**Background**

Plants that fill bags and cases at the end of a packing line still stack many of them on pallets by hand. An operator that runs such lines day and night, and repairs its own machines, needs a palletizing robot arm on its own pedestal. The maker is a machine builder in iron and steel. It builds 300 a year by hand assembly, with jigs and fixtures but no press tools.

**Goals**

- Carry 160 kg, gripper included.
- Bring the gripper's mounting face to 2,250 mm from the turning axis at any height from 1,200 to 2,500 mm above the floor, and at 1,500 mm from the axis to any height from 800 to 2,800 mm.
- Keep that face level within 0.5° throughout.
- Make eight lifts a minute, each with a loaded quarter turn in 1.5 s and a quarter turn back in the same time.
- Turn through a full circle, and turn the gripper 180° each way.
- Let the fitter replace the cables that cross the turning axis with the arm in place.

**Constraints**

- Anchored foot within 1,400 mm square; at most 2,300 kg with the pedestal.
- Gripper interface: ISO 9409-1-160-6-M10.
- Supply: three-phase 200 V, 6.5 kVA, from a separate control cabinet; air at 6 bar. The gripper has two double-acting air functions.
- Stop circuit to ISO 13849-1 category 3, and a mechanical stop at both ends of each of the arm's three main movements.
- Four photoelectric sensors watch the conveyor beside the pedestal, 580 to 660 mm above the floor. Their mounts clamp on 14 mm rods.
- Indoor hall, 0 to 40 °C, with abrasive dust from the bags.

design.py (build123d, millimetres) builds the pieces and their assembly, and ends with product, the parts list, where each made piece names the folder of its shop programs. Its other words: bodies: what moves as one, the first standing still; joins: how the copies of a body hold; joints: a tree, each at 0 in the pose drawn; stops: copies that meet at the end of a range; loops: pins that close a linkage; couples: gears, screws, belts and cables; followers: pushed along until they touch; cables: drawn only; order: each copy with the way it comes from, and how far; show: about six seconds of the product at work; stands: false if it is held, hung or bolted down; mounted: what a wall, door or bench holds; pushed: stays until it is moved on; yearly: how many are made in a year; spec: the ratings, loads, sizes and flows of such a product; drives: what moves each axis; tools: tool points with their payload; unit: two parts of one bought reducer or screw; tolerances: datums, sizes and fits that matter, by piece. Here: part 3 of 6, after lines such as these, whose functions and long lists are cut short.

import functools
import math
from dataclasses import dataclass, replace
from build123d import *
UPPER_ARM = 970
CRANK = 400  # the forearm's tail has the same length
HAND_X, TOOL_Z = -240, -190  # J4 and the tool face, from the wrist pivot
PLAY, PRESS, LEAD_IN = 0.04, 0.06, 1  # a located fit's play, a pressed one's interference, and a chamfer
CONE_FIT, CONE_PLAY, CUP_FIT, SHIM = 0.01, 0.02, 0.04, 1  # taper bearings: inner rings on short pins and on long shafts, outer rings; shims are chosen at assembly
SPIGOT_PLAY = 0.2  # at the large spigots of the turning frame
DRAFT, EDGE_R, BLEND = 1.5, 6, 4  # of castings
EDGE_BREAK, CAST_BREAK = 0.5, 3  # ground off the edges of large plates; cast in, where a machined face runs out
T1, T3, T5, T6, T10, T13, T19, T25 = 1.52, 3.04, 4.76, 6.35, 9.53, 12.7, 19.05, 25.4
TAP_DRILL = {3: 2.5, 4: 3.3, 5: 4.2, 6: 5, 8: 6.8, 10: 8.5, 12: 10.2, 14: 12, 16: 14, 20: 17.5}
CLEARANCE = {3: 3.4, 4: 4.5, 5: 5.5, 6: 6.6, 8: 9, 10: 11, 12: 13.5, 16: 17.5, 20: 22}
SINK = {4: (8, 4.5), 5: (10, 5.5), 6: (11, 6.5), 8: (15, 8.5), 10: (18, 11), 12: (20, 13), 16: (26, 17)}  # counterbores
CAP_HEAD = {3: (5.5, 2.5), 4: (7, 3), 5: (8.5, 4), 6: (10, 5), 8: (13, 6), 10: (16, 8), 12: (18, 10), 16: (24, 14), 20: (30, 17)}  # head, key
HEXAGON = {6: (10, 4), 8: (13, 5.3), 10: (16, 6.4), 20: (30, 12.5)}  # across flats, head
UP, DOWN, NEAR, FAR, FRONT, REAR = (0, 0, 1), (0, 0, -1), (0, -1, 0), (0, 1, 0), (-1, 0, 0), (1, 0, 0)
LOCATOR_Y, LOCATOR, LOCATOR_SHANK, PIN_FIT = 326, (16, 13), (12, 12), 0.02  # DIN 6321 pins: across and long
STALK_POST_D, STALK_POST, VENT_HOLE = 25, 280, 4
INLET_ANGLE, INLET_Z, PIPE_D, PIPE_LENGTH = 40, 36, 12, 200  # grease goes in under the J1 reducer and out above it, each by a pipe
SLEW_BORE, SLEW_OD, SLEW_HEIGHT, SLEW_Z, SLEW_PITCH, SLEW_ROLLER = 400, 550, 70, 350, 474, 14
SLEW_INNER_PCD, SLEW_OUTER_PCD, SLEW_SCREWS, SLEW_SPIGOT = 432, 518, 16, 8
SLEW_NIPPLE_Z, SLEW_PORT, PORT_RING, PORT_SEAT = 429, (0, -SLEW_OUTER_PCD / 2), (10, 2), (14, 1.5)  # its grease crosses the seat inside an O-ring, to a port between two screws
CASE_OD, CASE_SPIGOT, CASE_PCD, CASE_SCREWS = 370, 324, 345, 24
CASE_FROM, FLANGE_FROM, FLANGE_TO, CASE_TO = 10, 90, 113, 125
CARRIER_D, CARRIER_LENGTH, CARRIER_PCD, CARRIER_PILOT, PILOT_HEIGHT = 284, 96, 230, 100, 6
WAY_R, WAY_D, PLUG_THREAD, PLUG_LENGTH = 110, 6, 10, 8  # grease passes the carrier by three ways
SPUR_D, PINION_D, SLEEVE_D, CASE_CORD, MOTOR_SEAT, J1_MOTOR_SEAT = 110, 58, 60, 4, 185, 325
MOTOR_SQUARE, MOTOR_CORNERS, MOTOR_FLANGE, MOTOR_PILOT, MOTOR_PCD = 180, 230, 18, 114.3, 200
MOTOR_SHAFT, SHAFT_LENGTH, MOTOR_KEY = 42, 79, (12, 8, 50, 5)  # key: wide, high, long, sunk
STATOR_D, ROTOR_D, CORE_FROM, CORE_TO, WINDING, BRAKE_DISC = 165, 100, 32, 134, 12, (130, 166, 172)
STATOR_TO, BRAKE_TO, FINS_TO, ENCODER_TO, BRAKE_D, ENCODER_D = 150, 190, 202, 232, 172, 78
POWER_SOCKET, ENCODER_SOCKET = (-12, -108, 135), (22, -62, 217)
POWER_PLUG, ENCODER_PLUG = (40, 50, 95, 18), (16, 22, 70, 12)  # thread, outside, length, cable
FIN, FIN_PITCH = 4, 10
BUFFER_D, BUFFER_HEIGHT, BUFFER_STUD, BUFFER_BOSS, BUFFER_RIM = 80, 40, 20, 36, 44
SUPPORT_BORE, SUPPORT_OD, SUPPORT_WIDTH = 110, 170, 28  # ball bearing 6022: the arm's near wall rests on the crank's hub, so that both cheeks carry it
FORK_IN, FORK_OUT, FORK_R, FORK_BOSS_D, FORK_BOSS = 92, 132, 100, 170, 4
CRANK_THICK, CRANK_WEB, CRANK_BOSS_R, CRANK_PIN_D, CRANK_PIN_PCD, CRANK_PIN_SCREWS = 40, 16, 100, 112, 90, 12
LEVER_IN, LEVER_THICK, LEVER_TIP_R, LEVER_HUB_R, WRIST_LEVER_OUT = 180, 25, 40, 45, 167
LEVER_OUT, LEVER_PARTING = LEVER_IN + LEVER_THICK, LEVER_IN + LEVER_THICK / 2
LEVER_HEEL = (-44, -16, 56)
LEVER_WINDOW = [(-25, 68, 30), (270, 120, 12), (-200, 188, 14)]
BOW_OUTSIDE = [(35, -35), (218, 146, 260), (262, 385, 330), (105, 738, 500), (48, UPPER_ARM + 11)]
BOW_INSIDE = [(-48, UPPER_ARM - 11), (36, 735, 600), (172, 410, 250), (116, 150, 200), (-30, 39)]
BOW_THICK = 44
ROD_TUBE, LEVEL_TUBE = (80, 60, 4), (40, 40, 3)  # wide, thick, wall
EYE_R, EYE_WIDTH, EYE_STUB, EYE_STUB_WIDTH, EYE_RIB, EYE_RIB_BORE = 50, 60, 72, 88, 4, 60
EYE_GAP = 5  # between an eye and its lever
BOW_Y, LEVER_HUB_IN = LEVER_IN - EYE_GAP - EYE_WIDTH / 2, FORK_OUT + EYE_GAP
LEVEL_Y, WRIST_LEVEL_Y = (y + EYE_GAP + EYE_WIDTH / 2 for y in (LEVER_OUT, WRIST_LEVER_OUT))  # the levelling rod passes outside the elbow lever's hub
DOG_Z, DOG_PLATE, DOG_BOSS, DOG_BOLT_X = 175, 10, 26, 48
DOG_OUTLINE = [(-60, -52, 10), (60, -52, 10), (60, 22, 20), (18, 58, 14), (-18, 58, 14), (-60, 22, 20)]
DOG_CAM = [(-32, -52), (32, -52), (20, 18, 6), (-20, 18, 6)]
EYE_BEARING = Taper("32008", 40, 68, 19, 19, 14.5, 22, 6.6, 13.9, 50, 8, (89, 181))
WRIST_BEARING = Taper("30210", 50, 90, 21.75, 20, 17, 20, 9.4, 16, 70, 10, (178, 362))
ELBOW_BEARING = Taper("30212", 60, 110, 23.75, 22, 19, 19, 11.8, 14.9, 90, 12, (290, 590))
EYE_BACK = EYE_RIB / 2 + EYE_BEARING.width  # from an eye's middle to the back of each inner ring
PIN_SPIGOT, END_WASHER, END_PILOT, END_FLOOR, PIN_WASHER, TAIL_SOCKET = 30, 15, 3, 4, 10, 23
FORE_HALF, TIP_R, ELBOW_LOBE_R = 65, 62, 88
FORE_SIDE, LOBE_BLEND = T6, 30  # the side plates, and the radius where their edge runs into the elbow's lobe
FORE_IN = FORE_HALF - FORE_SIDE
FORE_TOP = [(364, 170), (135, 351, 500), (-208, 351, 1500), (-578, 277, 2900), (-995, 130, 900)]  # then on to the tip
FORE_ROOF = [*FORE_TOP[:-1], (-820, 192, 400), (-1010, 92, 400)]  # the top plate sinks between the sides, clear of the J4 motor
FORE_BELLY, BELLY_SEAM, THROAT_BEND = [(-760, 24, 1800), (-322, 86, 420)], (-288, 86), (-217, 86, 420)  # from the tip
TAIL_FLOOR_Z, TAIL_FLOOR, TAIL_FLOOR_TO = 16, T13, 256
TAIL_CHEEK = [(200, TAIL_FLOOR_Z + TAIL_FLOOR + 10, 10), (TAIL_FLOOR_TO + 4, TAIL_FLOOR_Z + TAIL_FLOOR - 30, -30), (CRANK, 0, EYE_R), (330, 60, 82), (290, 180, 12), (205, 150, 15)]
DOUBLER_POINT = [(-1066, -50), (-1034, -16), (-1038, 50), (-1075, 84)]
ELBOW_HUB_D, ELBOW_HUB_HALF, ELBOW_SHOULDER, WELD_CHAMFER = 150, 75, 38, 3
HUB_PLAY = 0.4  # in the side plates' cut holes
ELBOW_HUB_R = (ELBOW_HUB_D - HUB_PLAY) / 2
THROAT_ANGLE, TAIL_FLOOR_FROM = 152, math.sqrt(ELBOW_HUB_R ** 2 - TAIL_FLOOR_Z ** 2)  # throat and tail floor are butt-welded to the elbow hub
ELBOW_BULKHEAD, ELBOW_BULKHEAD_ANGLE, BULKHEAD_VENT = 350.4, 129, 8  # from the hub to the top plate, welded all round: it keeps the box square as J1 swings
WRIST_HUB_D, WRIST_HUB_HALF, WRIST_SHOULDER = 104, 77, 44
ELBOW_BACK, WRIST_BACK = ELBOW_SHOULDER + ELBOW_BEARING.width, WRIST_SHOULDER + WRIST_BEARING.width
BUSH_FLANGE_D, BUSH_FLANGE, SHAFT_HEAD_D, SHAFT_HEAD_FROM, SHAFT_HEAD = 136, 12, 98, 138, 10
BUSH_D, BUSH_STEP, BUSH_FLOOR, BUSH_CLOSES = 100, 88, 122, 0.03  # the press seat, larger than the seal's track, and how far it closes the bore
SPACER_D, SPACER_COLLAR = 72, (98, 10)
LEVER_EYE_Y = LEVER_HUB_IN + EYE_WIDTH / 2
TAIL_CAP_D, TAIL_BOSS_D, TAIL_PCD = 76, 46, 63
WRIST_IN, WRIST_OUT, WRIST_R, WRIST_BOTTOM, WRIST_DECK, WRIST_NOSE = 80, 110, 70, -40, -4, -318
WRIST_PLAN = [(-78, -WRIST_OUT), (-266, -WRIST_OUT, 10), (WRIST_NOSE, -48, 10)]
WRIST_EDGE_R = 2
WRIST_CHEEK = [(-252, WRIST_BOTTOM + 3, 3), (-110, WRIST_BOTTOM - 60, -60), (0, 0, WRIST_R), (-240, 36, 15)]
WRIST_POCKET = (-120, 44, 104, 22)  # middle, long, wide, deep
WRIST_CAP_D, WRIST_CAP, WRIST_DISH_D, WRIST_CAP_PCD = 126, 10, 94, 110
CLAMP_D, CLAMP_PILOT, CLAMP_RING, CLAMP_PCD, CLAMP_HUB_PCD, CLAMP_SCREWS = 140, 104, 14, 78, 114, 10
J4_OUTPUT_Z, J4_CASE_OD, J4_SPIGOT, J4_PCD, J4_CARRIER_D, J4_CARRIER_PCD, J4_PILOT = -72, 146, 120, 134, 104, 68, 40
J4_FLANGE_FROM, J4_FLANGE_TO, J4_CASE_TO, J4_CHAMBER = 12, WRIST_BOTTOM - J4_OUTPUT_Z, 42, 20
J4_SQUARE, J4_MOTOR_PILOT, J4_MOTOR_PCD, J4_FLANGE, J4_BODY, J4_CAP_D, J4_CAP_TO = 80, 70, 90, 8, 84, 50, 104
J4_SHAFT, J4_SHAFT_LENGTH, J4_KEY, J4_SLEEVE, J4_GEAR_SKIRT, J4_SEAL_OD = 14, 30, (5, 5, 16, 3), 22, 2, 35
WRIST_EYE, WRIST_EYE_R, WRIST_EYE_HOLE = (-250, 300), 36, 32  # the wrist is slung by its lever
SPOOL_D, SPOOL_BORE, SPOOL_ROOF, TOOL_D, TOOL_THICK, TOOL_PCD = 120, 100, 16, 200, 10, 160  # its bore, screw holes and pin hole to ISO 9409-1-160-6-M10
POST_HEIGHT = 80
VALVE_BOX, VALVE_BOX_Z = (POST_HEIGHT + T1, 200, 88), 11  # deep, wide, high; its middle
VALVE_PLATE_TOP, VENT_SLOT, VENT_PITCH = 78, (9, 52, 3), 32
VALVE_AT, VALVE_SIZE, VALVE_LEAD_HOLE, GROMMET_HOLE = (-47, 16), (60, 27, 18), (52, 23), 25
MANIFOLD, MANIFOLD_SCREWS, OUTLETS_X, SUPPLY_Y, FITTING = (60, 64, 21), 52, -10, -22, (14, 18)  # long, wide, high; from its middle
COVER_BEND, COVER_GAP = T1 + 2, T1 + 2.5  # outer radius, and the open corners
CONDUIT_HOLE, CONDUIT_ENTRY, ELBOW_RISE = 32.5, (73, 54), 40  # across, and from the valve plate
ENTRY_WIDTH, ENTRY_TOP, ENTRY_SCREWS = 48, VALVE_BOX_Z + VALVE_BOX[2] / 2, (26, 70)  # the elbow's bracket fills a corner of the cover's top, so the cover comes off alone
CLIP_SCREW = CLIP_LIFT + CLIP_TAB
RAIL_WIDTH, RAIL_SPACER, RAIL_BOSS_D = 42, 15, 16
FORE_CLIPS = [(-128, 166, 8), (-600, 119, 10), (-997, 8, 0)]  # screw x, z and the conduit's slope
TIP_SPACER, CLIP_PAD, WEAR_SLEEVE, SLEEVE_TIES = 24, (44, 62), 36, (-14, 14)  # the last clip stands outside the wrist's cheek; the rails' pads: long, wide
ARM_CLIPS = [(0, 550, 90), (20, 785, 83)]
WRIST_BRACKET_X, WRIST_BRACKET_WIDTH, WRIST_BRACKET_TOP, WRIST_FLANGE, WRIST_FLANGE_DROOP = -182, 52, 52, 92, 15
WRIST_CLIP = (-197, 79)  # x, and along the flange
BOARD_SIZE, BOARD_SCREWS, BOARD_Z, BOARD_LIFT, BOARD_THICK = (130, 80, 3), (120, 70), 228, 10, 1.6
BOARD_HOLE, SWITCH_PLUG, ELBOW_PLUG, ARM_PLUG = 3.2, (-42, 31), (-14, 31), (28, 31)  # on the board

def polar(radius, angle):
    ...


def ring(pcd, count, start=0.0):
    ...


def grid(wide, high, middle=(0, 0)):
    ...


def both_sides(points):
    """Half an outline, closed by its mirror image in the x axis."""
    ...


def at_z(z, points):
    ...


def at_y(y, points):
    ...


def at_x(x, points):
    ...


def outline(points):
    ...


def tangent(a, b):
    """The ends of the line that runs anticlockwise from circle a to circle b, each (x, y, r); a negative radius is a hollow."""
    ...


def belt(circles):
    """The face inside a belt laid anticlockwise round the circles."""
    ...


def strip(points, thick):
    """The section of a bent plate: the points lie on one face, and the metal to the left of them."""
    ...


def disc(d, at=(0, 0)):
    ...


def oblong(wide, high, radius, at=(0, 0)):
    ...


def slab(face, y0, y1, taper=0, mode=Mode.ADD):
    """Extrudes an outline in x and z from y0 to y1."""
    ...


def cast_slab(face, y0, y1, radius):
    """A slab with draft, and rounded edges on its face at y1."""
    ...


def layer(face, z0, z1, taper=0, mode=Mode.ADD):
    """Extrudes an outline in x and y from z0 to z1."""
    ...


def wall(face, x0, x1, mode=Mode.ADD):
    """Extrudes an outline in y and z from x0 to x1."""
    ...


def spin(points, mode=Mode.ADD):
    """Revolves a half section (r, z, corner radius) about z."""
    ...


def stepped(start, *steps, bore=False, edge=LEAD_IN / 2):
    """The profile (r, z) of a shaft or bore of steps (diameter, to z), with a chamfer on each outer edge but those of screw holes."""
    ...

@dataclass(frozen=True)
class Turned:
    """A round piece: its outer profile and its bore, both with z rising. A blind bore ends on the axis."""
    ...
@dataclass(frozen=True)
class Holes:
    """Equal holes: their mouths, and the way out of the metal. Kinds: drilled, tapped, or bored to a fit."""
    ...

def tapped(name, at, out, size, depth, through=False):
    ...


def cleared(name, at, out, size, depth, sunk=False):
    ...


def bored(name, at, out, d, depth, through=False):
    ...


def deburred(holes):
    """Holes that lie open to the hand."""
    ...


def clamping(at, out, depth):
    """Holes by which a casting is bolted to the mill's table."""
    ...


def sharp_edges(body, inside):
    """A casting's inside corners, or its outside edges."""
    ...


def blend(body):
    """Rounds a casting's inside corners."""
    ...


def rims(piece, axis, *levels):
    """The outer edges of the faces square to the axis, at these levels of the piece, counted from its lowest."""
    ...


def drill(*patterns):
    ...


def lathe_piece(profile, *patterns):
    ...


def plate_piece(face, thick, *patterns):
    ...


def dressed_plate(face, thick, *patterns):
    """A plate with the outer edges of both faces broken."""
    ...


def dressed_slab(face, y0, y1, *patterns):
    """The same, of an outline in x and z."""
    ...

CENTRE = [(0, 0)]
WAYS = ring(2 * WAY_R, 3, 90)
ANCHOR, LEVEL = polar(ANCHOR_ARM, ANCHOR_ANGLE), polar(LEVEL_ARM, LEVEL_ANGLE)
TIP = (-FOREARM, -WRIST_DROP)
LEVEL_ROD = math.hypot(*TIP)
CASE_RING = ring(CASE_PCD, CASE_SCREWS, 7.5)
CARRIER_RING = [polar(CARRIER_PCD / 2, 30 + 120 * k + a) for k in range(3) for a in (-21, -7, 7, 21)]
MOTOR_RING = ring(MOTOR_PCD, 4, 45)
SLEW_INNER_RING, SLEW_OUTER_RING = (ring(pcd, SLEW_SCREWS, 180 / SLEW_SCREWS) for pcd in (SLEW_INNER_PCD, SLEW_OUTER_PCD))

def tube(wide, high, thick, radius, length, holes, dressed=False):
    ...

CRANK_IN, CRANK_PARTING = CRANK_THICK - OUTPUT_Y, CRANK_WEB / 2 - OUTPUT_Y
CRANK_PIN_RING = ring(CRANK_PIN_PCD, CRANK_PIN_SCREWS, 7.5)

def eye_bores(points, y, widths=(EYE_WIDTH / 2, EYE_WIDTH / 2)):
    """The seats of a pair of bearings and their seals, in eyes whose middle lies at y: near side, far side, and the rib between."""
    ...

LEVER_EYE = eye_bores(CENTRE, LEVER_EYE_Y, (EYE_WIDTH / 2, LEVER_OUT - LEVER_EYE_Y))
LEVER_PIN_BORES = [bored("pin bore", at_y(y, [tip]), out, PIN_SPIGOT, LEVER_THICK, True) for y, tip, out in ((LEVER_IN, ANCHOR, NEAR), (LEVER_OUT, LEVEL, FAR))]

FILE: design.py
LEVER_CLAMPING = clamping(at_y(LEVER_IN, [(170, 55), (-130, 85), (60, 192)]), NEAR, LEVER_THICK)


def lever_outline():
    return belt([LEVER_HEEL, (*ANCHOR, LEVER_TIP_R), (*LEVEL, LEVER_TIP_R)]) - outline(LEVER_WINDOW)


def lever_body():
    with BuildPart() as lever:
        for y in (LEVER_IN, LEVER_OUT):
            slab(lever_outline(), LEVER_PARTING, y, DRAFT)
        slab(disc(2 * LEVER_HUB_R + 1), LEVER_IN, LEVER_HUB_IN, DRAFT)
        blend(lever)
    return lever.part


def make_elbow_lever():
    with BuildPart() as lever:
        add(lever_body())
        drill(*LEVER_EYE, *LEVER_PIN_BORES, LEVER_CLAMPING)
    return lever.part


BOW_ENDS = [(0, 0), (0, UPPER_ARM)]
BOW_EYES = eye_bores(BOW_ENDS, 0)
BOW_CLAMPS = [(85, 38), (60, 70), (10, 875), (44, 885)]  # drilled half from each side
BOW_CLAMPING = [deburred(clamping(at_y(side * BOW_THICK / 2, BOW_CLAMPS), (0, side, 0), BOW_THICK / 2)) for side in (-1, 1)]


def bow_body():
    with BuildPart() as link:
        for side in (-1, 1):
            add(cast_slab(outline(BOW_OUTSIDE + BOW_INSIDE), 0, side * BOW_THICK / 2, EDGE_R))
            for end in BOW_ENDS:
                add(cast_slab(disc(2 * EYE_R + 2, end), 0, side * EYE_WIDTH / 2, CAST_BREAK))
        blend(link)
    return link.part


def make_bowed_link():
    with BuildPart() as link:
        add(bow_body())
        drill(*BOW_EYES, *BOW_CLAMPING)
    return link.part


ROD_EYE_BORES = eye_bores(CENTRE, 0)
DRIVE_VENT, LEVEL_VENT = (Holes("vent", [(0, thick / 2, 40)], FAR, VENT_HOLE, metal, through=True) for _, thick, metal in (ROD_TUBE, LEVEL_TUBE))


def rod_eye_outline():
    return belt([(0, 0, EYE_R), (EYE_STUB_WIDTH / 2 - 3, EYE_STUB - 3, 3), (3 - EYE_STUB_WIDTH / 2, EYE_STUB - 3, 3)])


def make_rod_eye():
    with BuildPart() as eye:
        slab(rod_eye_outline(), -EYE_WIDTH / 2, EYE_WIDTH / 2)
        drill(*ROD_EYE_BORES)
    return eye.part


def make_drive_tube():
    return tube(*ROD_TUBE, 2 * ROD_TUBE[2], UPPER_ARM - 2 * EYE_STUB, DRIVE_VENT)


LEVEL_TUBE_LENGTH = math.hypot(LEVEL_ROD - 2 * EYE_STUB, LEVEL_Y - WRIST_LEVEL_Y)
LEVEL_SKEW = math.degrees(math.asin((LEVEL_Y - WRIST_LEVEL_Y) / LEVEL_TUBE_LENGTH))


def make_levelling_tube():
    """Its ends are sawn aslant, so that its eyes stand parallel."""
    wide, high, thick = LEVEL_TUBE
    with BuildPart() as piece:
        layer(oblong(wide, high, 2 * thick) - oblong(wide - 2 * thick, high - 2 * thick, thick), -high, LEVEL_TUBE_LENGTH + high)
        for end, keep in ((0, Keep.TOP), (LEVEL_TUBE_LENGTH, Keep.BOTTOM)):
            split(bisect_by=Plane.XY.offset(end).rotated((-LEVEL_SKEW, 0, 0)), keep=keep)
        drill(LEVEL_VENT)
    return piece.part


DOG_BOLTS = [(x, z) for x in (-DOG_BOLT_X, DOG_BOLT_X) for z in (-38, 6)]
DOG_HOLES = [cleared("clamp bolt holes", at_z(DOG_PLATE, DOG_BOLTS), UP, 10, DOG_PLATE), tapped("locking bolt hole", at_z(DOG_PLATE, [(0, 40)]), UP, 10, DOG_PLATE, True)]
DOG_STRAP_HOLES = tapped("clamp bolt holes", at_z(T10, DOG_BOLTS), UP, 10, T10, True)


def make_rod_dog():
    with BuildPart() as dog:
        layer(outline(DOG_OUTLINE), 0, DOG_PLATE)
        layer(outline(DOG_CAM), DOG_PLATE, DOG_PLATE + DOG_BOSS)
        drill(*DOG_HOLES)
    return dog.part


def make_dog_strap():
    return plate_piece(oblong(2 * DOG_BOLT_X + 28, 72, 10, (0, -16)), T10, DOG_STRAP_HOLES)


# ================================================================ pins and shafts; z runs from the middle of their bearings
# In each eye a shim behind the first inner ring lines the link up sideways, and one on the pin's end sets the preload
# The load swings round these pins, so their seats are k5, and the end screw draws the rings on
SEAT, TRACK, PIN_SHOULDER = EYE_BEARING.bore + CONE_FIT, EYE_BEARING.track, -EYE_BACK - SHIM
PIN_END, TAIL_PIN_END = EYE_BACK - END_PILOT - SHIM, EYE_BACK + TAIL_SOCKET - SHIM
PIN_END_HOLE, TAIL_END_HOLE = (tapped("end screw hole", at_z(end, CENTRE), UP, 10, 22) for end in (PIN_END, TAIL_PIN_END))
LINK_PIN_COLLAR = -EYE_WIDTH / 2 - EYE_GAP

LINK_PIN = Turned(stepped(LINK_PIN_COLLAR - LEVER_THICK + 2, (PIN_SPIGOT - PLAY, LINK_PIN_COLLAR), (TRACK, PIN_SHOULDER), (SEAT, PIN_END)), hardened=True)
LINK_PIN_HOLE = tapped("fixing screw hole", at_z(LINK_PIN.outside[0][1], CENTRE), DOWN, 16, 32)
CRANK_PIN = Turned(stepped(CRANK_IN - 8, (50 - PLAY, CRANK_IN), (CRANK_PIN_D, -EYE_WIDTH / 2 - 4), (TRACK, PIN_SHOULDER), (SEAT, PIN_END)), hardened=True)
CRANK_PIN_THREADS = tapped("flange holes", at_z(CRANK_IN, CRANK_PIN_RING), DOWN, 10, 24)
TAIL_PIN = Turned(stepped(-FORE_IN - 18, (TAIL_BOSS_D, -FORE_IN - 8), (TAIL_CAP_D, -FORE_IN), (TRACK - PLAY, PIN_SHOULDER), (SEAT, TAIL_PIN_END), edge=LEAD_IN),
                  hardened=True)
TAIL_RING = ring(TAIL_PCD, 4, 45)
TAIL_PIN_HOLES = cleared("cap screw holes", at_z(-FORE_IN - 8, TAIL_RING), DOWN, 5, 8, True)
END_WASHER_PROFILE = Turned(stepped(-END_PILOT, (EYE_BEARING.bore - PLAY, 0), (TRACK - PLAY, END_WASHER)),
                            stepped(-END_PILOT, (CLEARANCE[10], END_FLOOR), (SINK[10][0], END_WASHER), bore=True))
TAIL_SLEEVE = Turned(stepped(0, (TRACK - PLAY, FORE_IN - EYE_BACK)),
                     stepped(0, (SEAT + PLAY, TAIL_SOCKET), (CLEARANCE[10], TAIL_SOCKET + END_FLOOR), (SINK[10][0], FORE_IN - EYE_BACK), bore=True))
PIN_WASHER_PROFILE = Turned(stepped(0, (TRACK, PIN_WASHER)), stepped(0, (CLEARANCE[16], PIN_WASHER), bore=True))
LEVER_BACK = LEVER_EYE_Y - EYE_BACK
# On the elbow shaft the end screw clamps bushes, inner rings and spacers solid. Each pair of bearings is set by the spacer between its own rings
ELBOW_SEAT, LEVER_SEAT, WRIST_SEAT = (bearing.bore - CONE_PLAY for bearing in (ELBOW_BEARING, EYE_BEARING, WRIST_BEARING))
SPACER_HALF = ELBOW_BACK - ELBOW_BEARING.cone
ELBOW_SHAFT = Turned(stepped(-SHAFT_HEAD_FROM - SHAFT_HEAD, (SHAFT_HEAD_D, -SHAFT_HEAD_FROM),
                             (ELBOW_SEAT, BUSH_FLOOR - 2), (LEVER_SEAT, LEVER_EYE_Y + PIN_END)), hardened=True)
ELBOW_SPACER = Turned(stepped(-SPACER_HALF, (SPACER_D, -SPACER_COLLAR[1] / 2), (SPACER_COLLAR[0], SPACER_COLLAR[1] / 2), (SPACER_D, SPACER_HALF)),
                      stepped(-SPACER_HALF, (ELBOW_BEARING.bore + SPIGOT_PLAY, SPACER_HALF), bore=True))
ELBOW_RING = ring(77, 6)
ELBOW_SHAFT_HOLES = deburred(cleared("head screw holes", at_z(-SHAFT_HEAD_FROM - SHAFT_HEAD, ELBOW_RING), DOWN, 6, SHAFT_HEAD, True))
ELBOW_END_HOLE = tapped("end screw hole", at_z(LEVER_EYE_Y + PIN_END, CENTRE), UP, 10, 22)
BUSH_STEPS, BUSH_BORE = [(ELBOW_BEARING.track, BUSH_STEP), (BUSH_D + PRESS, FORK_OUT)], ELBOW_BEARING.bore + BUSH_CLOSES
NEAR_BUSH = Turned(stepped(ELBOW_BACK, *BUSH_STEPS, (BUSH_FLANGE_D, FORK_OUT + BUSH_FLANGE), edge=LEAD_IN),
                   stepped(ELBOW_BACK, (BUSH_BORE, SHAFT_HEAD_FROM), (SHAFT_HEAD_D + 10, FORK_OUT + BUSH_FLANGE), bore=True), hardened=True)
NEAR_BUSH_HOLES = tapped("head screw holes", at_z(SHAFT_HEAD_FROM, ELBOW_RING), UP, 6, 16)
FAR_BUSH = Turned(stepped(ELBOW_BACK, *BUSH_STEPS, (TRACK, LEVER_BACK), edge=LEAD_IN),
                  stepped(ELBOW_BACK, (BUSH_BORE, BUSH_FLOOR), (LEVER_SEAT + PLAY, LEVER_BACK), bore=True), hardened=True)
# The shim on the wrist shaft's end sets the preload; the one under its cap is then ground to the gap that is left
WRIST_SHAFT_END, WRIST_CAP_FACE = WRIST_OUT, -WRIST_OUT - T1 - WRIST_CAP
WRIST_SHAFT = Turned(stepped(WRIST_CAP_FACE, (WRIST_CAP_D, -WRIST_OUT - T1), (WRIST_BEARING.track - PLAY, -WRIST_BACK),
                             (WRIST_SEAT, WRIST_SHAFT_END), edge=LEAD_IN),
                     [(WRIST_DISH_D / 2, WRIST_CAP_FACE), (WRIST_DISH_D / 2 - 3, WRIST_CAP_FACE + 4), (0, WRIST_CAP_FACE + 4)], hardened=True)
WRIST_CAP_RING = ring(WRIST_CAP_PCD, 4)
WRIST_SHAFT_HOLES = deburred(cleared("cap screw holes", at_z(WRIST_CAP_FACE, WRIST_CAP_RING), DOWN, 5, WRIST_CAP, True))
WRIST_END_HOLE = tapped("end screw hole", at_z(WRIST_SHAFT_END, CENTRE), UP, 12, 24)
CLAMP_FACE = WRIST_LEVER_OUT - T25
CLAMP_HUB = Turned(stepped(WRIST_BACK, (WRIST_BEARING.track - PLAY, WRIST_OUT), (CLAMP_D, CLAMP_FACE), edge=LEAD_IN),
                   stepped(WRIST_BACK, (WRIST_SEAT + PLAY, WRIST_SHAFT_END + SHIM), (CLEARANCE[12], CLAMP_FACE - SINK[12][1]), (SINK[12][0], CLAMP_FACE), bore=True),
                   hardened=True)
CLAMP_RING_POINTS, CLAMP_HUB_RING = ring(CLAMP_PCD, CLAMP_SCREWS), ring(CLAMP_HUB_PCD, CLAMP_SCREWS, 180 / CLAMP_SCREWS)
CLAMP_HUB_HOLES = [cleared("fixing screw holes", at_z(CLAMP_FACE, CLAMP_HUB_RING), UP, 8, CLAMP_FACE - WRIST_OUT, True),
                   tapped("clamp screw holes", at_z(CLAMP_FACE, CLAMP_RING_POINTS), UP, 8, 18)]
CLAMP_RING_TOP = WRIST_LEVER_OUT + CLAMP_RING
CLAMP_RING_PROFILE = Turned(stepped(CLAMP_FACE + 1, (CLAMP_PILOT - 2 * PLAY, WRIST_LEVER_OUT), (WRIST_CAP_D, CLAMP_RING_TOP), edge=LEAD_IN),
                            stepped(CLAMP_FACE + 1, (48, CLAMP_RING_TOP), bore=True))
CLAMP_RING_HOLES = cleared("clamp screw holes", at_z(CLAMP_RING_TOP, CLAMP_RING_POINTS), UP, 8, CLAMP_RING + T25 - 1, True)


def make_link_pin():
    return lathe_piece(LINK_PIN, PIN_END_HOLE, LINK_PIN_HOLE)


def make_pin_washer():
    return lathe_piece(PIN_WASHER_PROFILE)


def make_crank_pin():
    return lathe_piece(CRANK_PIN, PIN_END_HOLE, CRANK_PIN_THREADS)


def make_tail_pin():
    return lathe_piece(TAIL_PIN, TAIL_END_HOLE, TAIL_PIN_HOLES)


def make_end_washer():
    return lathe_piece(END_WASHER_PROFILE)


def make_tail_sleeve():
    return lathe_piece(TAIL_SLEEVE)


def make_elbow_shaft():
    return lathe_piece(ELBOW_SHAFT, ELBOW_END_HOLE, ELBOW_SHAFT_HOLES)


def make_elbow_spacer():
    return lathe_piece(ELBOW_SPACER)


def make_near_bush():
    return lathe_piece(NEAR_BUSH, NEAR_BUSH_HOLES)


def make_far_bush():
    return lathe_piece(FAR_BUSH)


def make_wrist_shaft():
    return lathe_piece(WRIST_SHAFT, WRIST_END_HOLE, WRIST_SHAFT_HOLES)


def cap_shim_face():
    return disc(WRIST_CAP_D) - disc(WRIST_BEARING.track + 1) - [disc(CLEARANCE[5], p) for p in WRIST_CAP_RING]


def make_cap_shim():
    return plate_piece(cap_shim_face(), T1)


def make_clamp_hub():
    return lathe_piece(CLAMP_HUB, *CLAMP_HUB_HOLES)


def make_clamp_ring():
    return lathe_piece(CLAMP_RING_PROFILE, CLAMP_RING_HOLES)


# ================================================================ forearm: a welded box
def forearm_edges(top=FORE_ROOF):
    """The outer faces of the top plate (from the tail round the tip's top), the belly plate (on round the tip to the seam) and the throat plate."""
    edge, roof = ((tangent((*line[-1][:2], 0), (*TIP, TIP_R))[1] - Vector(TIP)).normalized() for line in (FORE_TOP, top))
    under = (tangent((*TIP, TIP_R), (*FORE_BELLY[0][:2], 0))[0] - Vector(TIP)).normalized()
    middle = (edge + under).normalized()
    nose = tuple(Vector(TIP) + middle * TIP_R)[:2]
    upper, lower = ((*tuple(Vector(TIP) + (middle + way) / (1 + middle.dot(way)) * TIP_R)[:2], TIP_R - 6) for way in (roof, under))
    return [*top, upper, nose], [nose, lower, *FORE_BELLY, BELLY_SEAM], [BELLY_SEAM, THROAT_BEND, polar(ELBOW_HUB_R, THROAT_ANGLE)]


RAIL_HOLE = tapped("rail screw hole", at_z(RAIL_SPACER, CENTRE), UP, 6, 9)
TAIL_BORES = bored("pin bore", [(CRANK, 0, 0)], NEAR, TRACK, T25, True)
TAIL_CAP_HOLES = tapped("cap screw holes", at_y(0, [(CRANK + x, z) for x, z in TAIL_RING]), NEAR, 5, T25, True)
BULKHEAD_FOOT, BULKHEAD_HEAD = (TAIL_FLOOR_TO - 6, TAIL_FLOOR_Z + TAIL_FLOOR + 4), (338, 156)


def hub(d, half, shoulder, bearing):
    """A hub as it is welded in, and the seats of its bearings and seals."""
    profile = Turned(stepped(-half, (d - HUB_PLAY, half), edge=WELD_CHAMFER), [(bearing.od / 2 - 5, -half), (bearing.od / 2 - 5, half)])
    return profile, [bored("bearing seat", at_z(side * half, CENTRE), (0, 0, side), bearing.od - CUP_FIT, half - shoulder) for side in (-1, 1)]


ELBOW_HUB, ELBOW_HUB_SEATS = hub(ELBOW_HUB_D, ELBOW_HUB_HALF, ELBOW_SHOULDER, ELBOW_BEARING)
WRIST_HUB, WRIST_HUB_SEATS = hub(WRIST_HUB_D, WRIST_HUB_HALF, WRIST_SHOULDER, WRIST_BEARING)


def forearm_side_outline():
    top, belly, throat = forearm_edges(FORE_TOP)
    face = outline(top[:-1] + belly[1:-1] + throat[1:] + [(TAIL_FLOOR_FROM - 20, TAIL_FLOOR_Z), (TAIL_FLOOR_TO, TAIL_FLOOR_Z)])
    face = (face + disc(2 * ELBOW_LOBE_R)).face()
    return face.fillet_2d(LOBE_BLEND, [v for v in face.vertices() if v.Y > 0 and math.isclose(math.hypot(v.X, v.Y), ELBOW_LOBE_R)])


def forearm_side_face():
    return forearm_side_outline() - disc(ELBOW_HUB_D) - disc(WRIST_HUB_D, TIP)


def make_forearm_side():
    return dressed_slab(forearm_side_face(), 0, FORE_SIDE)


def make_forearm_top():
    with BuildPart() as plate:
        slab(strip(forearm_edges()[0], T5), -FORE_IN, FORE_IN)
        chamfer([*rims(plate, Axis.Y, 0, -1), plate.edges().filter_by(Axis.Y).sort_by(Axis.X)[-1]], EDGE_BREAK)
    return plate.part


def make_forearm_belly():
    return dressed_slab(strip(forearm_edges()[1], T5), -FORE_IN, FORE_IN)


def make_forearm_throat():
    with BuildPart() as plate:
        slab(strip(forearm_edges()[2], T5), -FORE_IN, FORE_IN)
    return plate.part


def make_tail_floor():
    return plate_piece(oblong(TAIL_FLOOR_TO - TAIL_FLOOR_FROM, 2 * FORE_IN, 0), TAIL_FLOOR)


def make_tail_bulkhead():
    return plate_piece(oblong(math.dist(BULKHEAD_FOOT, BULKHEAD_HEAD), 2 * (FORE_IN - T25), 0), T5)


def make_elbow_bulkhead():
    return plate_piece(oblong(ELBOW_BULKHEAD, 2 * FORE_IN, 0) - disc(BULKHEAD_VENT), T5)


def make_tail_cheek():
    with BuildPart() as cheek:
        slab(belt(TAIL_CHEEK), 0, T25)
        drill(TAIL_BORES, TAIL_CAP_HOLES)
    return cheek.part


def make_tip_doubler():
    with BuildPart() as doubler:
        slab(belt([(*TIP, TIP_R - 1), *[(x - 4, z, 4) for x, z in DOUBLER_POINT]]) - disc(WRIST_HUB_D, TIP), 0, T13)
    return doubler.part


def make_elbow_hub():
    return lathe_piece(ELBOW_HUB, *ELBOW_HUB_SEATS)


def make_wrist_hub():
    return lathe_piece(WRIST_HUB, *WRIST_HUB_SEATS)


def make_rail_boss():
    return plate_piece(disc(RAIL_BOSS_D), RAIL_SPACER, RAIL_HOLE)


def rail_face(points, beyond=20):
    """A strip under the conduit, with a pad and a hole for each clip."""
    spots = [Vector(*p[:2]) for p in points]
    ways = [(b - a).normalized() for a, b in zip(spots, spots[1:])]
    line = [spots[0] - ways[0] * beyond, *spots[1:-1], spots[-1] + ways[-1] * beyond]
    edge = [p + Vector(w.Y, -w.X) * 10 for p, w in zip(line, ways[:1] + ways)]
    pads = [Location((x, z), slope) * oblong(*CLIP_PAD, 3, (0, CLIP_SCREW - 8)) for x, z, slope in points]
    return (strip([(p.X, p.Y) for p in edge], RAIL_WIDTH) + pads).face() - [disc(CLEARANCE[6], p[:2]) for p in points]


def forearm_rail_face():
    return rail_face(FORE_CLIPS[::-1]).face()


def make_forearm_rail():
    return dressed_plate(forearm_rail_face(), T5)


def make_arm_rail():
    return plate_piece(rail_face(ARM_CLIPS), T5)


# ================================================================ wrist
def round_hand(points):
    return [(HAND_X + x, y) for x, y in points]


J4_RING, J4_MOTOR_RING, J4_CARRIER_RING = ring(J4_PCD, 12, 15), ring(J4_MOTOR_PCD, 4, 45), ring(J4_CARRIER_PCD, 6)
J4_PORT = [(HAND_X - 8, WRIST_BOTTOM + 15)]
BRACKET_SCREWS = [(WRIST_BRACKET_X + x, 4) for x in (-14, 14)]
WRIST_UNDER_HOLES = [
    bored("reducer seat", at_z(WRIST_BOTTOM, round_hand(CENTRE)), DOWN, J4_SPIGOT + PLAY, J4_CHAMBER),
    tapped("case screw holes", at_z(WRIST_BOTTOM, round_hand(J4_RING)), DOWN, 6, 13),
]
WRIST_DECK_HOLES = [
    bored("motor pilot", at_z(WRIST_DECK, round_hand(CENTRE)), UP, J4_MOTOR_PILOT + PLAY, 3.5),
    bored("seal seat", at_z(WRIST_DECK - 3.5, round_hand(CENTRE)), UP, J4_SEAL_OD, 8),
    bored("input gear hole", at_z(WRIST_DECK - 11.5, round_hand(CENTRE)), UP, J4_SLEEVE + 4, 4.5, True),
    tapped("motor screw holes", at_z(WRIST_DECK, round_hand(J4_MOTOR_RING)), UP, 5, 11),
]
J4_MASTER = bored("mastering hole", at_z(WRIST_DECK, round_hand([polar(TOOL_PCD / 2, 60)])), UP, 10, WRIST_DECK - WRIST_BOTTOM, True)  # over the tool's pin hole
WRIST_NOSE_HOLES = tapped("valve plate holes", at_x(WRIST_NOSE, [(y, (WRIST_BOTTOM + WRIST_DECK) / 2) for y in (-34, 34)]), FRONT, 6, 14)


def wrist_side_holes(side):
    out, y = (0, side, 0), side * WRIST_OUT
    port = [Holes("grease way", at_y(y - side * 9, J4_PORT), out, TAP_DRILL[6], WRIST_OUT - J4_SPIGOT / 2 - 6, through=True),
            tapped("grease port", at_y(y, J4_PORT), out, 6, 9)]
    shaft = bored("shaft bore", at_y(y, CENTRE), out, WRIST_BEARING.track, WRIST_OUT - WRIST_IN, True)
    if side > 0:
        return [shaft, *port, tapped("clamp hub holes", at_y(y, CLAMP_HUB_RING), out, 8, 20)]
    return [shaft, *port, tapped("cap screw holes", at_y(y, WRIST_CAP_RING), out, 5, 14), tapped("bracket holes", at_y(y, BRACKET_SCREWS), out, 6, 14)]


@functools.cache
def wrist_body():
    x, long, wide, deep = WRIST_POCKET
    with BuildPart() as wrist:
        layer(outline(both_sides(WRIST_PLAN)), WRIST_BOTTOM, WRIST_DECK)
        slab(outline([(-70, WRIST_BOTTOM + 6), (-70, 10), (-150, 10), (-128, WRIST_DECK)]), -WRIST_IN, WRIST_IN, mode=Mode.SUBTRACT)  # room for the forearm's back
        for side in (-1, 1):
            slab(belt(WRIST_CHEEK), side * WRIST_IN, side * WRIST_OUT)
        layer(oblong(long, wide, 10, (x - 16, 0)), WRIST_BOTTOM, WRIST_BOTTOM + deep, 8, Mode.SUBTRACT)
        blend(wrist)
        fillet(sharp_edges(wrist, False), WRIST_EDGE_R)
    return wrist.part


def make_wrist_housing():
    with BuildPart() as wrist:
        add(wrist_body())
        drill(*WRIST_UNDER_HOLES, *WRIST_DECK_HOLES, J4_MASTER, WRIST_NOSE_HOLES, *wrist_side_holes(-1), *wrist_side_holes(1))
    return wrist.part


WRIST_LEVER_BORES = [bored("clamp bore", at_y(T25, CENTRE), FAR, CLAMP_PILOT, T25, True), bored("pin bore", at_y(T25, [LEVEL]), FAR, PIN_SPIGOT, T25, True)]


def wrist_lever_outline():
    return belt([(0, 0, WRIST_CAP_D / 2 + 3), (*WRIST_EYE, WRIST_EYE_R), (*LEVEL, 42)]) - disc(WRIST_EYE_HOLE, WRIST_EYE)


def make_wrist_lever():
    return dressed_slab(wrist_lever_outline(), 0, T25, *WRIST_LEVER_BORES)


SPOOL_LENGTH = J4_OUTPUT_Z - TOOL_Z
SPOOL = Turned(stepped(0, (TOOL_D, TOOL_THICK), (SPOOL_D, SPOOL_LENGTH), edge=LEAD_IN),
               stepped(0, (SPOOL_BORE, SPOOL_LENGTH - SPOOL_ROOF), (J4_PILOT + PLAY, SPOOL_LENGTH), bore=True, edge=LEAD_IN))
SPOOL_ROOF_HOLES = cleared("carrier screw holes", at_z(SPOOL_LENGTH, J4_CARRIER_RING), UP, 10, SPOOL_ROOF)
TOOL_HOLES = [deburred(tapped("tool screw holes", at_z(0, ring(TOOL_PCD, 6, 30)), DOWN, 10, TOOL_THICK, True)),
              bored("tool pin hole", at_z(0, ring(TOOL_PCD, 1)), DOWN, 10, TOOL_THICK, True)]


def make_spool():
    return lathe_piece(SPOOL, SPOOL_ROOF_HOLES, *TOOL_HOLES)


# The valve plate's x is the wrist's -y, its y is up, and it faces the front.
COVER_POSTS = [(y, VALVE_BOX_Z) for y in (-84, 84)]
COVER_NOTCH = CONDUIT_ENTRY[0] - ENTRY_WIDTH / 2 - 1
VENTS = [((k - 2.5) * VENT_PITCH, VALVE_BOX[0] / 2) for k in range(6)]
VALVE_HOLES = tapped("manifold screw holes", at_z(T5, [(VALVE_AT[0], VALVE_AT[1] + k * MANIFOLD_SCREWS / 2) for k in (-1, 1)]), UP, 4, T5, True)
POST_THREADS = tapped("cover post holes", at_z(T5, COVER_POSTS), UP, 5, T5, True)
ENTRY_THREADS = tapped("bracket screw holes", at_z(T5, [(CONDUIT_ENTRY[0] + side * ENTRY_SCREWS[0] / 2, ENTRY_SCREWS[1]) for side in (-1, 1)]), UP, 5, T5, True)
ENTRY_SECTION = [(VALVE_PLATE_TOP, T5), (ENTRY_TOP - T3, T5, T3 + 4), (ENTRY_TOP - T3, T5 + POST_HEIGHT)][::-1]
ENTRY_HOLES = [cleared("screw holes", at_z(T5 + T3, ENTRY_THREADS.at), UP, 5, T3),
               Holes("elbow hole", [(CONDUIT_ENTRY[0], ENTRY_TOP, T5 + CONDUIT_ENTRY[1])], FAR, CONDUIT_HOLE, T3, through=True)]


def make_valve_plate():
    bottom = VALVE_BOX_Z - VALVE_BOX[2] / 2
    face = oblong(VALVE_BOX[1], VALVE_PLATE_TOP - bottom, 4, (0, (VALVE_PLATE_TOP + bottom) / 2))
    openings = [disc(GROMMET_HOLE, VALVE_LEAD_HOLE), oblong(2 * VALVE_SIZE[2], 2 * VALVE_SIZE[2], 8, (VALVE_AT[0] + OUTLETS_X, VALVE_AT[1]))]
    return plate_piece(face - [disc(CLEARANCE[6], (y, z)) for _, y, z in WRIST_NOSE_HOLES.at] - openings, T5, VALVE_HOLES, POST_THREADS, ENTRY_THREADS)


def make_conduit_bracket():
    with BuildPart() as bracket:
        wall(strip(ENTRY_SECTION, T3), CONDUIT_ENTRY[0] - ENTRY_WIDTH / 2, CONDUIT_ENTRY[0] + ENTRY_WIDTH / 2)
        drill(*ENTRY_HOLES)
    return bracket.part


def make_valve_cover():
    (deep, wide, high), radius, gap = VALVE_BOX, COVER_BEND, COVER_GAP
    with BuildPart() as cover:
        wall(strip([(high / 2, 0), (high / 2, deep, radius), (-high / 2, deep, radius), (-high / 2, 0)], T1), gap - wide / 2, wide / 2 - gap)
        slab(strip([(wide / 2, 0), (wide / 2, deep, radius), (-wide / 2, deep, radius), (-wide / 2, 0)], T1), gap - high / 2, high / 2 - gap)
        for vent in VENTS:
            slab(oblong(*VENT_SLOT, vent), -high / 2, T1 - high / 2, mode=Mode.SUBTRACT)
        layer(oblong(wide, 2 * gap, 0, (COVER_NOTCH + wide / 2, high / 2)), 0, deep, mode=Mode.SUBTRACT)
        drill(cleared("screw holes", at_z(deep, [(y, 0) for y, _ in COVER_POSTS]), UP, 5, T1))
    return cover.part


FLANGE_TOP = Plane(Pos(0, -WRIST_OUT, WRIST_BRACKET_TOP) * Rot(WRIST_FLANGE_DROOP, 0, 0))
WRIST_CLIP_SEAT = FLANGE_TOP.location * Pos(WRIST_CLIP[0], -WRIST_CLIP[1])
WRIST_BRACKET = [(-WRIST_OUT, -8), (-WRIST_OUT, WRIST_BRACKET_TOP, T5 + 6), tuple(FLANGE_TOP.from_local_coords((0, -WRIST_FLANGE)))[1:]]
WRIST_BRACKET_HOLES = [cleared("screw holes", at_y(-WRIST_OUT - T5, BRACKET_SCREWS), NEAR, 6, T5),
                       tapped("clip screw hole", [tuple(WRIST_CLIP_SEAT.position)], tuple(FLANGE_TOP.z_dir), 6, T5, True)]


def make_wrist_bracket():
    with BuildPart() as bracket:
        wall(strip(WRIST_BRACKET, T5), WRIST_BRACKET_X - WRIST_BRACKET_WIDTH / 2, WRIST_BRACKET_X + WRIST_BRACKET_WIDTH / 2)
        drill(*WRIST_BRACKET_HOLES)
    return bracket.part


def make_junction_board():
    return plate_piece(oblong(*BOARD_SIZE) - [disc(BOARD_HOLE, p) for p in grid(*BOARD_SCREWS)], BOARD_THICK)


# ================================================================ bought: fasteners
def hexagon(flats):
    return outline(ring(flats / math.cos(math.radians(30)), 6))


def shank(size, length):
    return [(0, -length), (size / 2 - 0.6, -length), (size / 2, 0.6 - length), (size / 2, 0)]


@functools.cache
def make_cap_screw(size, length):
    head, key = CAP_HEAD[size]
    with BuildPart() as screw:
        spin(shank(size, length) + [(head / 2, 0), (head / 2, 0.9 * size), (head / 2 - 0.1 * size, size), (0, size)])
        layer(hexagon(key), 0.45 * size, size, mode=Mode.SUBTRACT)
    return screw.part


@functools.cache
def make_hexagon_bolt(size, length):
    with BuildPart() as bolt:
        spin(shank(size, length) + [(0, 0)])
        layer(hexagon(HEXAGON[size][0]), 0, HEXAGON[size][1])
    return bolt.part


def make_nut(size, flats, high):
    return plate_piece(hexagon(flats) - disc(size), high)


def make_lock_nut(size):
    flats, body, high = {4: (7, 3.2, 5), 6: (10, 5.2, 7)}[size]
    with BuildPart() as nut:
        layer(hexagon(flats) - disc(size), 0, body)
        layer(disc(0.94 * flats) - disc(size), body, high)
    return nut.part


@functools.cache
def make_washer(bore, outside, thick):
    return plate_piece(disc(outside) - disc(bore), thick)


def make_standoff(size, flats, length, stud):
    with BuildPart() as standoff:
        layer(hexagon(flats), 0, length)
        spin(shank(size, stud) + [(0, 0)])
        layer(disc(size), length - 2 * size, length, mode=Mode.SUBTRACT)
    return standoff.part


def make_key(key):
    wide, high, long, _ = key
    with BuildPart() as piece:
        with BuildSketch():
            SlotOverall(long, wide)
        extrude(amount=high)
        chamfer(piece.edges().group_by(Axis.Z)[0] + piece.edges().group_by(Axis.Z)[-1], 0.5 if wide > 8 else 0.3)
    return piece.part


def make_locating_pin(diamond=False):
    (d, high), (stem, long) = LOCATOR, LOCATOR_SHANK
    with BuildPart() as pin:
        spin([(0, -long), (stem / 2 - 0.5, -long), ((stem + PIN_FIT) / 2, 1 - long), ((stem + PIN_FIT) / 2, 0),
              ((d - PLAY) / 2, 0), ((d - PLAY) / 2, high - 4), (d / 2 - 1, high), (0, high)])
        if diamond:
            layer(disc(d + 4) - outline([(d / 2 + 1, -1), (d / 2 + 1, 1), (0, 6), (-d / 2 - 1, 1), (-d / 2 - 1, -1), (0, -6)]), 1, high, mode=Mode.SUBTRACT)
    return pin.part


def make_grease_nipple():
    with BuildPart() as nipple:
        spin(shank(6, 5.5) + [(3, 3), (2.45, 4.4), (2.45, 5.8), (3.25, 6.8), (3.25, 7.9), (1.6, 10.5), (0, 10.5)])
        layer(hexagon(7).rotate(Axis.Z, 30), 0, 3)
        layer(disc(2.5), -5.5, 3, mode=Mode.SUBTRACT)
    return nipple.part


def make_grease_pipe():
    with BuildPart() as pipe:
        spin(shank(PLUG_THREAD, PLUG_LENGTH) + [(0, 0)])
        layer(disc(PIPE_D), 0, PIPE_LENGTH - 12)
        layer(hexagon(PIPE_D - 1), PIPE_LENGTH - 12, PIPE_LENGTH)
        layer(disc(6), -PLUG_LENGTH, PIPE_LENGTH, mode=Mode.SUBTRACT)
    return pipe.part


def make_buffer():
    with BuildPart() as buffer:
        spin(shank(12, BUFFER_STUD) + [(BUFFER_D / 2, 0), (BUFFER_D / 2, BUFFER_HEIGHT, 4), (0, BUFFER_HEIGHT)])
    return buffer.part


def make_taper_plug():
    with BuildPart() as plug:
        spin(shank(PLUG_THREAD, PLUG_LENGTH) + [(0, 0)])
        layer(hexagon(5), -4, 0, mode=Mode.SUBTRACT)
    return plug.part


# ================================================================ bought: bearings and seals
def cones(bearing):
    """The rollers' own taper and lean, and the height at which all the cones meet."""
    pitch, angle = (bearing.bore + bearing.od) / 4, math.radians(bearing.angle)
    ratio = bearing.roller_d / 2 / pitch
    half = ratio * math.sin(angle) / (1 + ratio * math.cos(angle))
    return half, angle - half, bearing.width - 0.53 * bearing.cone - pitch / math.tan(angle - half)


def make_cup(bearing):
    half, lean, apex = cones(bearing)
    slope = math.tan(lean + half)
    with BuildPart() as cup:
        spin([(0.04 - apex * slope, 0), (bearing.od / 2, 0, 1), (bearing.od / 2, bearing.cup), (0.04 + (bearing.cup - apex) * slope, bearing.cup)])
    return cup.part


def make_cone(bearing):
    half, lean, apex = cones(bearing)
    low, high, front = (bearing.width - share * bearing.cone for share in (0.87, 0.19, 1))
    r_low, r_high = ((z - apex) * math.tan(lean - half) + 0.05 for z in (low, high))
    rib, long, reach = bearing.roller_d / 8, 0.68 * bearing.cone, (bearing.bore + bearing.od) / 4 / math.sin(lean)
    with BuildPart() as cone:
        spin([(bearing.bore / 2, front), (r_low + rib, front), (r_low + rib, low), (r_low, low), (r_high, high),
              (r_high + 3 * rib, high), (r_high + 3 * rib, bearing.width), (bearing.bore / 2, bearing.width, 1)])
        with Locations(*[Rot(0, 0, 360 * k / bearing.rollers) * Pos(0, 0, apex) * Rot(0, math.degrees(lean), 0) * Pos(0, 0, reach) for k in range(bearing.rollers)]):
            Cone((reach - long / 2) * math.tan(half), (reach + long / 2) * math.tan(half), long)
    return cone.part


def make_seal(shaft, outside, width):
    """A lip seal with its air side on z = 0."""
    r, room = shaft / 2, (outside - shaft) / 2
    case = [(0.93, 0), (1, 0.1), (1, 0.9), (0.93, 1), (0.72, 1), (0.72, 0.28)]
    lip = [(0.3, 0.28), (0.25, 0.42), (0.4, 0.62), (0.36, 0.88), (0.23, 0.95), (0, 0.72), (0.2, 0.28), (0.22, 0)]
    with BuildPart() as seal:
        spin([(r + a * room, b * width) for a, b in case] + [(r + a * width, b * width) for a, b in lip])
    return seal.part


def make_o_ring(bore, cord):
    with BuildPart() as o_ring:
        Torus((bore + cord) / 2, cord / 2)
    return o_ring.part


def support_race(gap):
    """The row of balls, as a ridge."""
    r, middle = (SUPPORT_BORE + SUPPORT_OD) / 4 - 6 + gap, SUPPORT_WIDTH / 2
    return [(r, 0), (r, middle - 9), (r + 9, middle), (r, middle + 9), (r, SUPPORT_WIDTH)]


def make_support_inner():
    return lathe_piece(Turned(support_race(-0.05), stepped(0, (SUPPORT_BORE, SUPPORT_WIDTH), bore=True, edge=LEAD_IN)))

def make_support_outer():
    return lathe_piece(Turned(stepped(0, (SUPPORT_OD, SUPPORT_WIDTH), edge=LEAD_IN), support_race(0.05)))


SLEW_INNER_SEATS = cleared("screw holes", at_z(SLEW_HEIGHT, SLEW_INNER_RING), UP, 12, SLEW_HEIGHT, True)
SLEW_OUTER_SEATS = cleared("screw holes", at_z(0, SLEW_OUTER_RING), DOWN, 12, SLEW_HEIGHT, True)


def slew_race(gap):
    """The two rows of crossed rollers, as ridges."""
    r, half = SLEW_PITCH / 2 + gap, SLEW_ROLLER / math.sqrt(2)
    rows = [p for z in (0.3 * SLEW_HEIGHT, 0.7 * SLEW_HEIGHT) for p in ((r, z - half), (r + half, z), (r, z + half))]
    return [(r, 0), *rows, (r, SLEW_HEIGHT)]


def make_slew_inner():
    return lathe_piece(Turned(slew_race(-0.125), stepped(0, (SLEW_BORE, SLEW_HEIGHT), bore=True, edge=LEAD_IN)), SLEW_INNER_SEATS)


def make_slew_outer():
    """Its grease port is in its top face, and opens between the two rows."""
    ways = [Holes("grease port", at_z(SLEW_HEIGHT, [SLEW_PORT]), UP, WAY_D, SLEW_HEIGHT / 2 + 3),
            Holes("grease way", [(0, 1 - SLEW_PITCH / 2, SLEW_HEIGHT / 2)], FAR, WAY_D - 2, (SLEW_OUTER_PCD - SLEW_PITCH) / 2 + 1)]
    return lathe_piece(Turned(stepped(0, (SLEW_OD, SLEW_HEIGHT), edge=LEAD_IN), slew_race(0.125)), SLEW_OUTER_SEATS, *ways)


# ================================================================ bought: cycloidal reducers
@dataclass(frozen=True)
class Reducer:
    """Its sizes along z run from the output face."""

    od: float
    spigot: float
    heights: tuple  # the case's start, its flange from and to, its end
    screws: Holes
    carrier: tuple  # diameter, length, pilot
    gears: tuple  # spur gear, pinion, sleeve
    cord: float

    @property
    def groove(self):
        """The O-ring's groove: bore and middle."""
        return self.spigot - round(1.5 * self.cord), sum(self.heights[2:]) / 2

    @property
    def discs(self):
        """The two cycloid discs, from and to."""
        length = self.carrier[1]
        return [(0.42 * length, 0.56 * length), (0.58 * length, 0.72 * length)]


MAIN_REDUCER = Reducer(CASE_OD, CASE_SPIGOT, (CASE_FROM, FLANGE_FROM, FLANGE_TO, CASE_TO),
                       cleared("case holes", at_z(FLANGE_FROM, CASE_RING), DOWN, 12, FLANGE_TO - FLANGE_FROM),
                       (CARRIER_D, CARRIER_LENGTH, CARRIER_PILOT), (SPUR_D, PINION_D, SLEEVE_D), CASE_CORD)
J4_REDUCER = Reducer(J4_CASE_OD, J4_SPIGOT, (2, J4_FLANGE_FROM, J4_FLANGE_TO, J4_CASE_TO),
                     cleared("case holes", at_z(J4_FLANGE_FROM, J4_RING), DOWN, 6, J4_FLANGE_TO - J4_FLANGE_FROM),
                     (J4_CARRIER_D, 30, J4_PILOT), (36, 18, J4_SLEEVE), 2.5)
# A carrier's face is laid in liquid gasket, and its through screws are sealed
CARRIER_SEATS = cleared("carrier holes", at_z(CARRIER_LENGTH, CARRIER_RING), UP, 16, CARRIER_LENGTH, True)
CARRIER_WAYS = Holes("grease ways", at_z(0, WAYS), DOWN, WAY_D + 2, CARRIER_LENGTH, through=True)
J1_CARRIER_THREADS = tapped("carrier holes", at_z(0, CARRIER_RING), DOWN, 16, 32)
J4_CARRIER_THREADS = tapped("carrier holes", at_z(0, J4_CARRIER_RING), DOWN, 10, 17)


def make_reducer_case(unit):
    start, flange_from, flange_to, end = unit.heights
    (bore, middle), r, (low, _), (_, high) = unit.groove, unit.carrier[0] / 2 + 0.2, *unit.discs
    groove = [(unit.spigot / 2, middle - 0.7 * unit.cord), (bore / 2, middle - 0.7 * unit.cord),
              (bore / 2, middle + 0.7 * unit.cord), (unit.spigot / 2, middle + 0.7 * unit.cord)]
    outside = stepped(start, (unit.spigot, flange_from), (unit.od, flange_to), (unit.spigot, end))
    pins = r + unit.carrier[0] / 36
    return lathe_piece(Turned(outside[:-2] + groove + outside[-2:],
                              [(r, start), (r, low - 0.2), (pins, low - 0.2), (pins, high + 0.2), (r, high + 0.2), (r, end)]), unit.screws)


def make_reducer_carrier(unit, *holes):
    (d, length, pilot), (spur, pinion, _), end = unit.carrier, unit.gears, unit.heights[-1]
    gap = (end - length) / 7
    with BuildPart() as carrier:
        Turned(stepped(-PILOT_HEIGHT, (pilot - PLAY, 0), (d, length))).spin()
        for low, high in unit.discs:
            layer(disc(d + d / 18), low, high)
        layer(disc(pinion + 6), 0.7 * length, length, mode=Mode.SUBTRACT)
        for crankshaft in ring(spur + pinion + 2, 3, 90):
            layer(disc(spur / 3, crankshaft), length, length + gap)
            layer(disc(spur, crankshaft), length + gap, end - 2 * gap)
        drill(*holes)
    return carrier.part


def key_seat(shaft, length, key):
    """Where the key lies in a motor's shaft, from the motor's face."""
    return Pos(shaft / 2 - key[3], 0, key[2] / 2 + key[0] - length) * Rot(0, 90, 0)


def make_input_gear(unit, seat, shaft, length, key, screw, skirt=0):
    """Keyed on the motor's shaft, and drawn onto its end by a screw. A skirt carries the sleeve past the keyway's end, where the pinion is too thin to close it."""
    (_, pinion, sleeve), low, end = unit.gears, unit.carrier[1] + 1, seat - length
    floor = max(end - screw, low)
    with BuildPart() as gear:
        bore = [(SINK[screw][0], floor)] * (floor > low) + [(CLEARANCE[screw], end), (shaft + PLAY / 2, seat - 4)]
        Turned(stepped(low, (pinion, unit.heights[-1] - skirt), (sleeve, seat - 4)), stepped(low, *bore, bore=True)).spin()
        layer(oblong(2 * key[1], key[0], 0, (shaft / 2 - key[3] + 0.3, 0)), end + key[0] - 1, seat, mode=Mode.SUBTRACT)
    return gear.part


# ================================================================ bought: servo motors
def motor_section(square, pcd, head):
    """A square body with its corners cleared for the screws."""
    return oblong(square - 4, square - 4, 0) - [oblong(2 * head, 2 * head, 0.7 * head, (math.copysign(abs(x) + 0.35 * head, x), math.copysign(abs(y) + 0.35 * head, y)))
                                                for x, y in ring(pcd, 4, 45)]


def socket_thread(socket, plug):
    x, y, z = socket
    return {"male": True, "d": plug[0], "pitch": 1.5, "from": [x, y, z], "to": [x, y - plug[0] / 2, z]}


def make_motor_case():
    ribs = [k * FIN_PITCH for k in range(-3, 4)]
    with BuildPart() as case:
        layer((oblong(MOTOR_SQUARE, MOTOR_SQUARE, 0) & disc(MOTOR_CORNERS)) - [disc(CLEARANCE[12], p) for p in MOTOR_RING], 0, MOTOR_FLANGE)
        layer(disc(MOTOR_PILOT), -3.2, 0)
        grooves = [oblong(FIN, 8, 0, (at, MOTOR_SQUARE / 2 - 1)).rotate(Axis.Z, a) for at in ribs for a in (0, 90, 180, 270)]
        layer(motor_section(MOTOR_SQUARE, MOTOR_PCD, 20) - grooves, MOTOR_FLANGE, STATOR_TO)
        layer(disc(BRAKE_D), STATOR_TO, BRAKE_TO)
        across = [oblong(50, FIN, 0, (side * (ENCODER_D / 2 + 27), k * FIN_PITCH)) for side in (-1, 1) for k in range(-6, 7)]
        upright = [oblong(FIN, 30, 0, (at, side * (BRAKE_D / 2 - 8))) for side in (-1, 1) for at in ribs]
        layer(Sketch(across + upright) & disc(BRAKE_D - 1), BRAKE_TO, FINS_TO)
        x, y, z = POWER_SOCKET
        slab(oblong(50, 50, 5, (x, z)), y, 8 - MOTOR_SQUARE / 2)
        slab(disc(POWER_PLUG[0], (x, z)), y - POWER_PLUG[0] / 2, y)
        layer(disc(STATOR_D), MOTOR_FLANGE, BRAKE_TO - 8, mode=Mode.SUBTRACT)
        layer(disc(MOTOR_SHAFT + 3.1), -4, BRAKE_TO, mode=Mode.SUBTRACT)
    return case.part


def make_motor_stator():
    low, high = CORE_FROM - WINDING, CORE_TO + WINDING
    return lathe_piece(Turned(stepped(low, (STATOR_D - 10, CORE_FROM), (STATOR_D, CORE_TO), (STATOR_D - 10, high)),
                              stepped(low, (ROTOR_D + 6, CORE_FROM), (ROTOR_D + 1.6, CORE_TO), (ROTOR_D + 6, high), bore=True)))


def make_motor_brake():
    d, low, high = BRAKE_DISC
    return lathe_piece(Turned(stepped(STATOR_TO, (STATOR_D - 6, BRAKE_TO - 8)), stepped(STATOR_TO, (60, low - 0.2), (d + 2, high + 0.2), (60, BRAKE_TO - 8), bore=True)))


def make_motor_encoder():
    x, y, z = ENCODER_SOCKET
    with BuildPart() as cap:
        spin([(ENCODER_D / 2, BRAKE_TO), (ENCODER_D / 2, ENCODER_TO, 4), (0, ENCODER_TO),
              (0, ENCODER_TO - 3), (ENCODER_D / 2 - 3, ENCODER_TO - 3), (ENCODER_D / 2 - 3, BRAKE_TO)])
        slab(oblong(26, 26, 3, (x, z)), y, -ENCODER_D / 2 + 2.5)
        slab(disc(ENCODER_PLUG[0], (x, z)), y - ENCODER_PLUG[0] / 2, y)
    return cap.part


MOTOR_END_HOLE = tapped("shaft end", at_z(-SHAFT_LENGTH, CENTRE), DOWN, 8, 20)
J4_END_HOLE = tapped("shaft end", at_z(-J4_SHAFT_LENGTH, CENTRE), DOWN, 4, 10)


def make_rotor(shaft, length, key, end_hole, *steps):
    with BuildPart() as rotor:
        Turned(stepped(-length, (shaft, -4), *steps)).spin()
        with BuildSketch(key_seat(shaft, length, key)):
            SlotOverall(key[2], key[0])
        extrude(amount=key[1], mode=Mode.SUBTRACT)
        drill(end_hole)
    return rotor.part


def make_motor_rotor():
    journal, (d, low, high) = MOTOR_SHAFT + 3, BRAKE_DISC
    return make_rotor(MOTOR_SHAFT, SHAFT_LENGTH, MOTOR_KEY, MOTOR_END_HOLE, (journal, CORE_FROM), (ROTOR_D, CORE_TO),
                      (journal, low), (d, high), (journal, BRAKE_TO + 2), (12, ENCODER_TO - 20), (56, ENCODER_TO - 17))
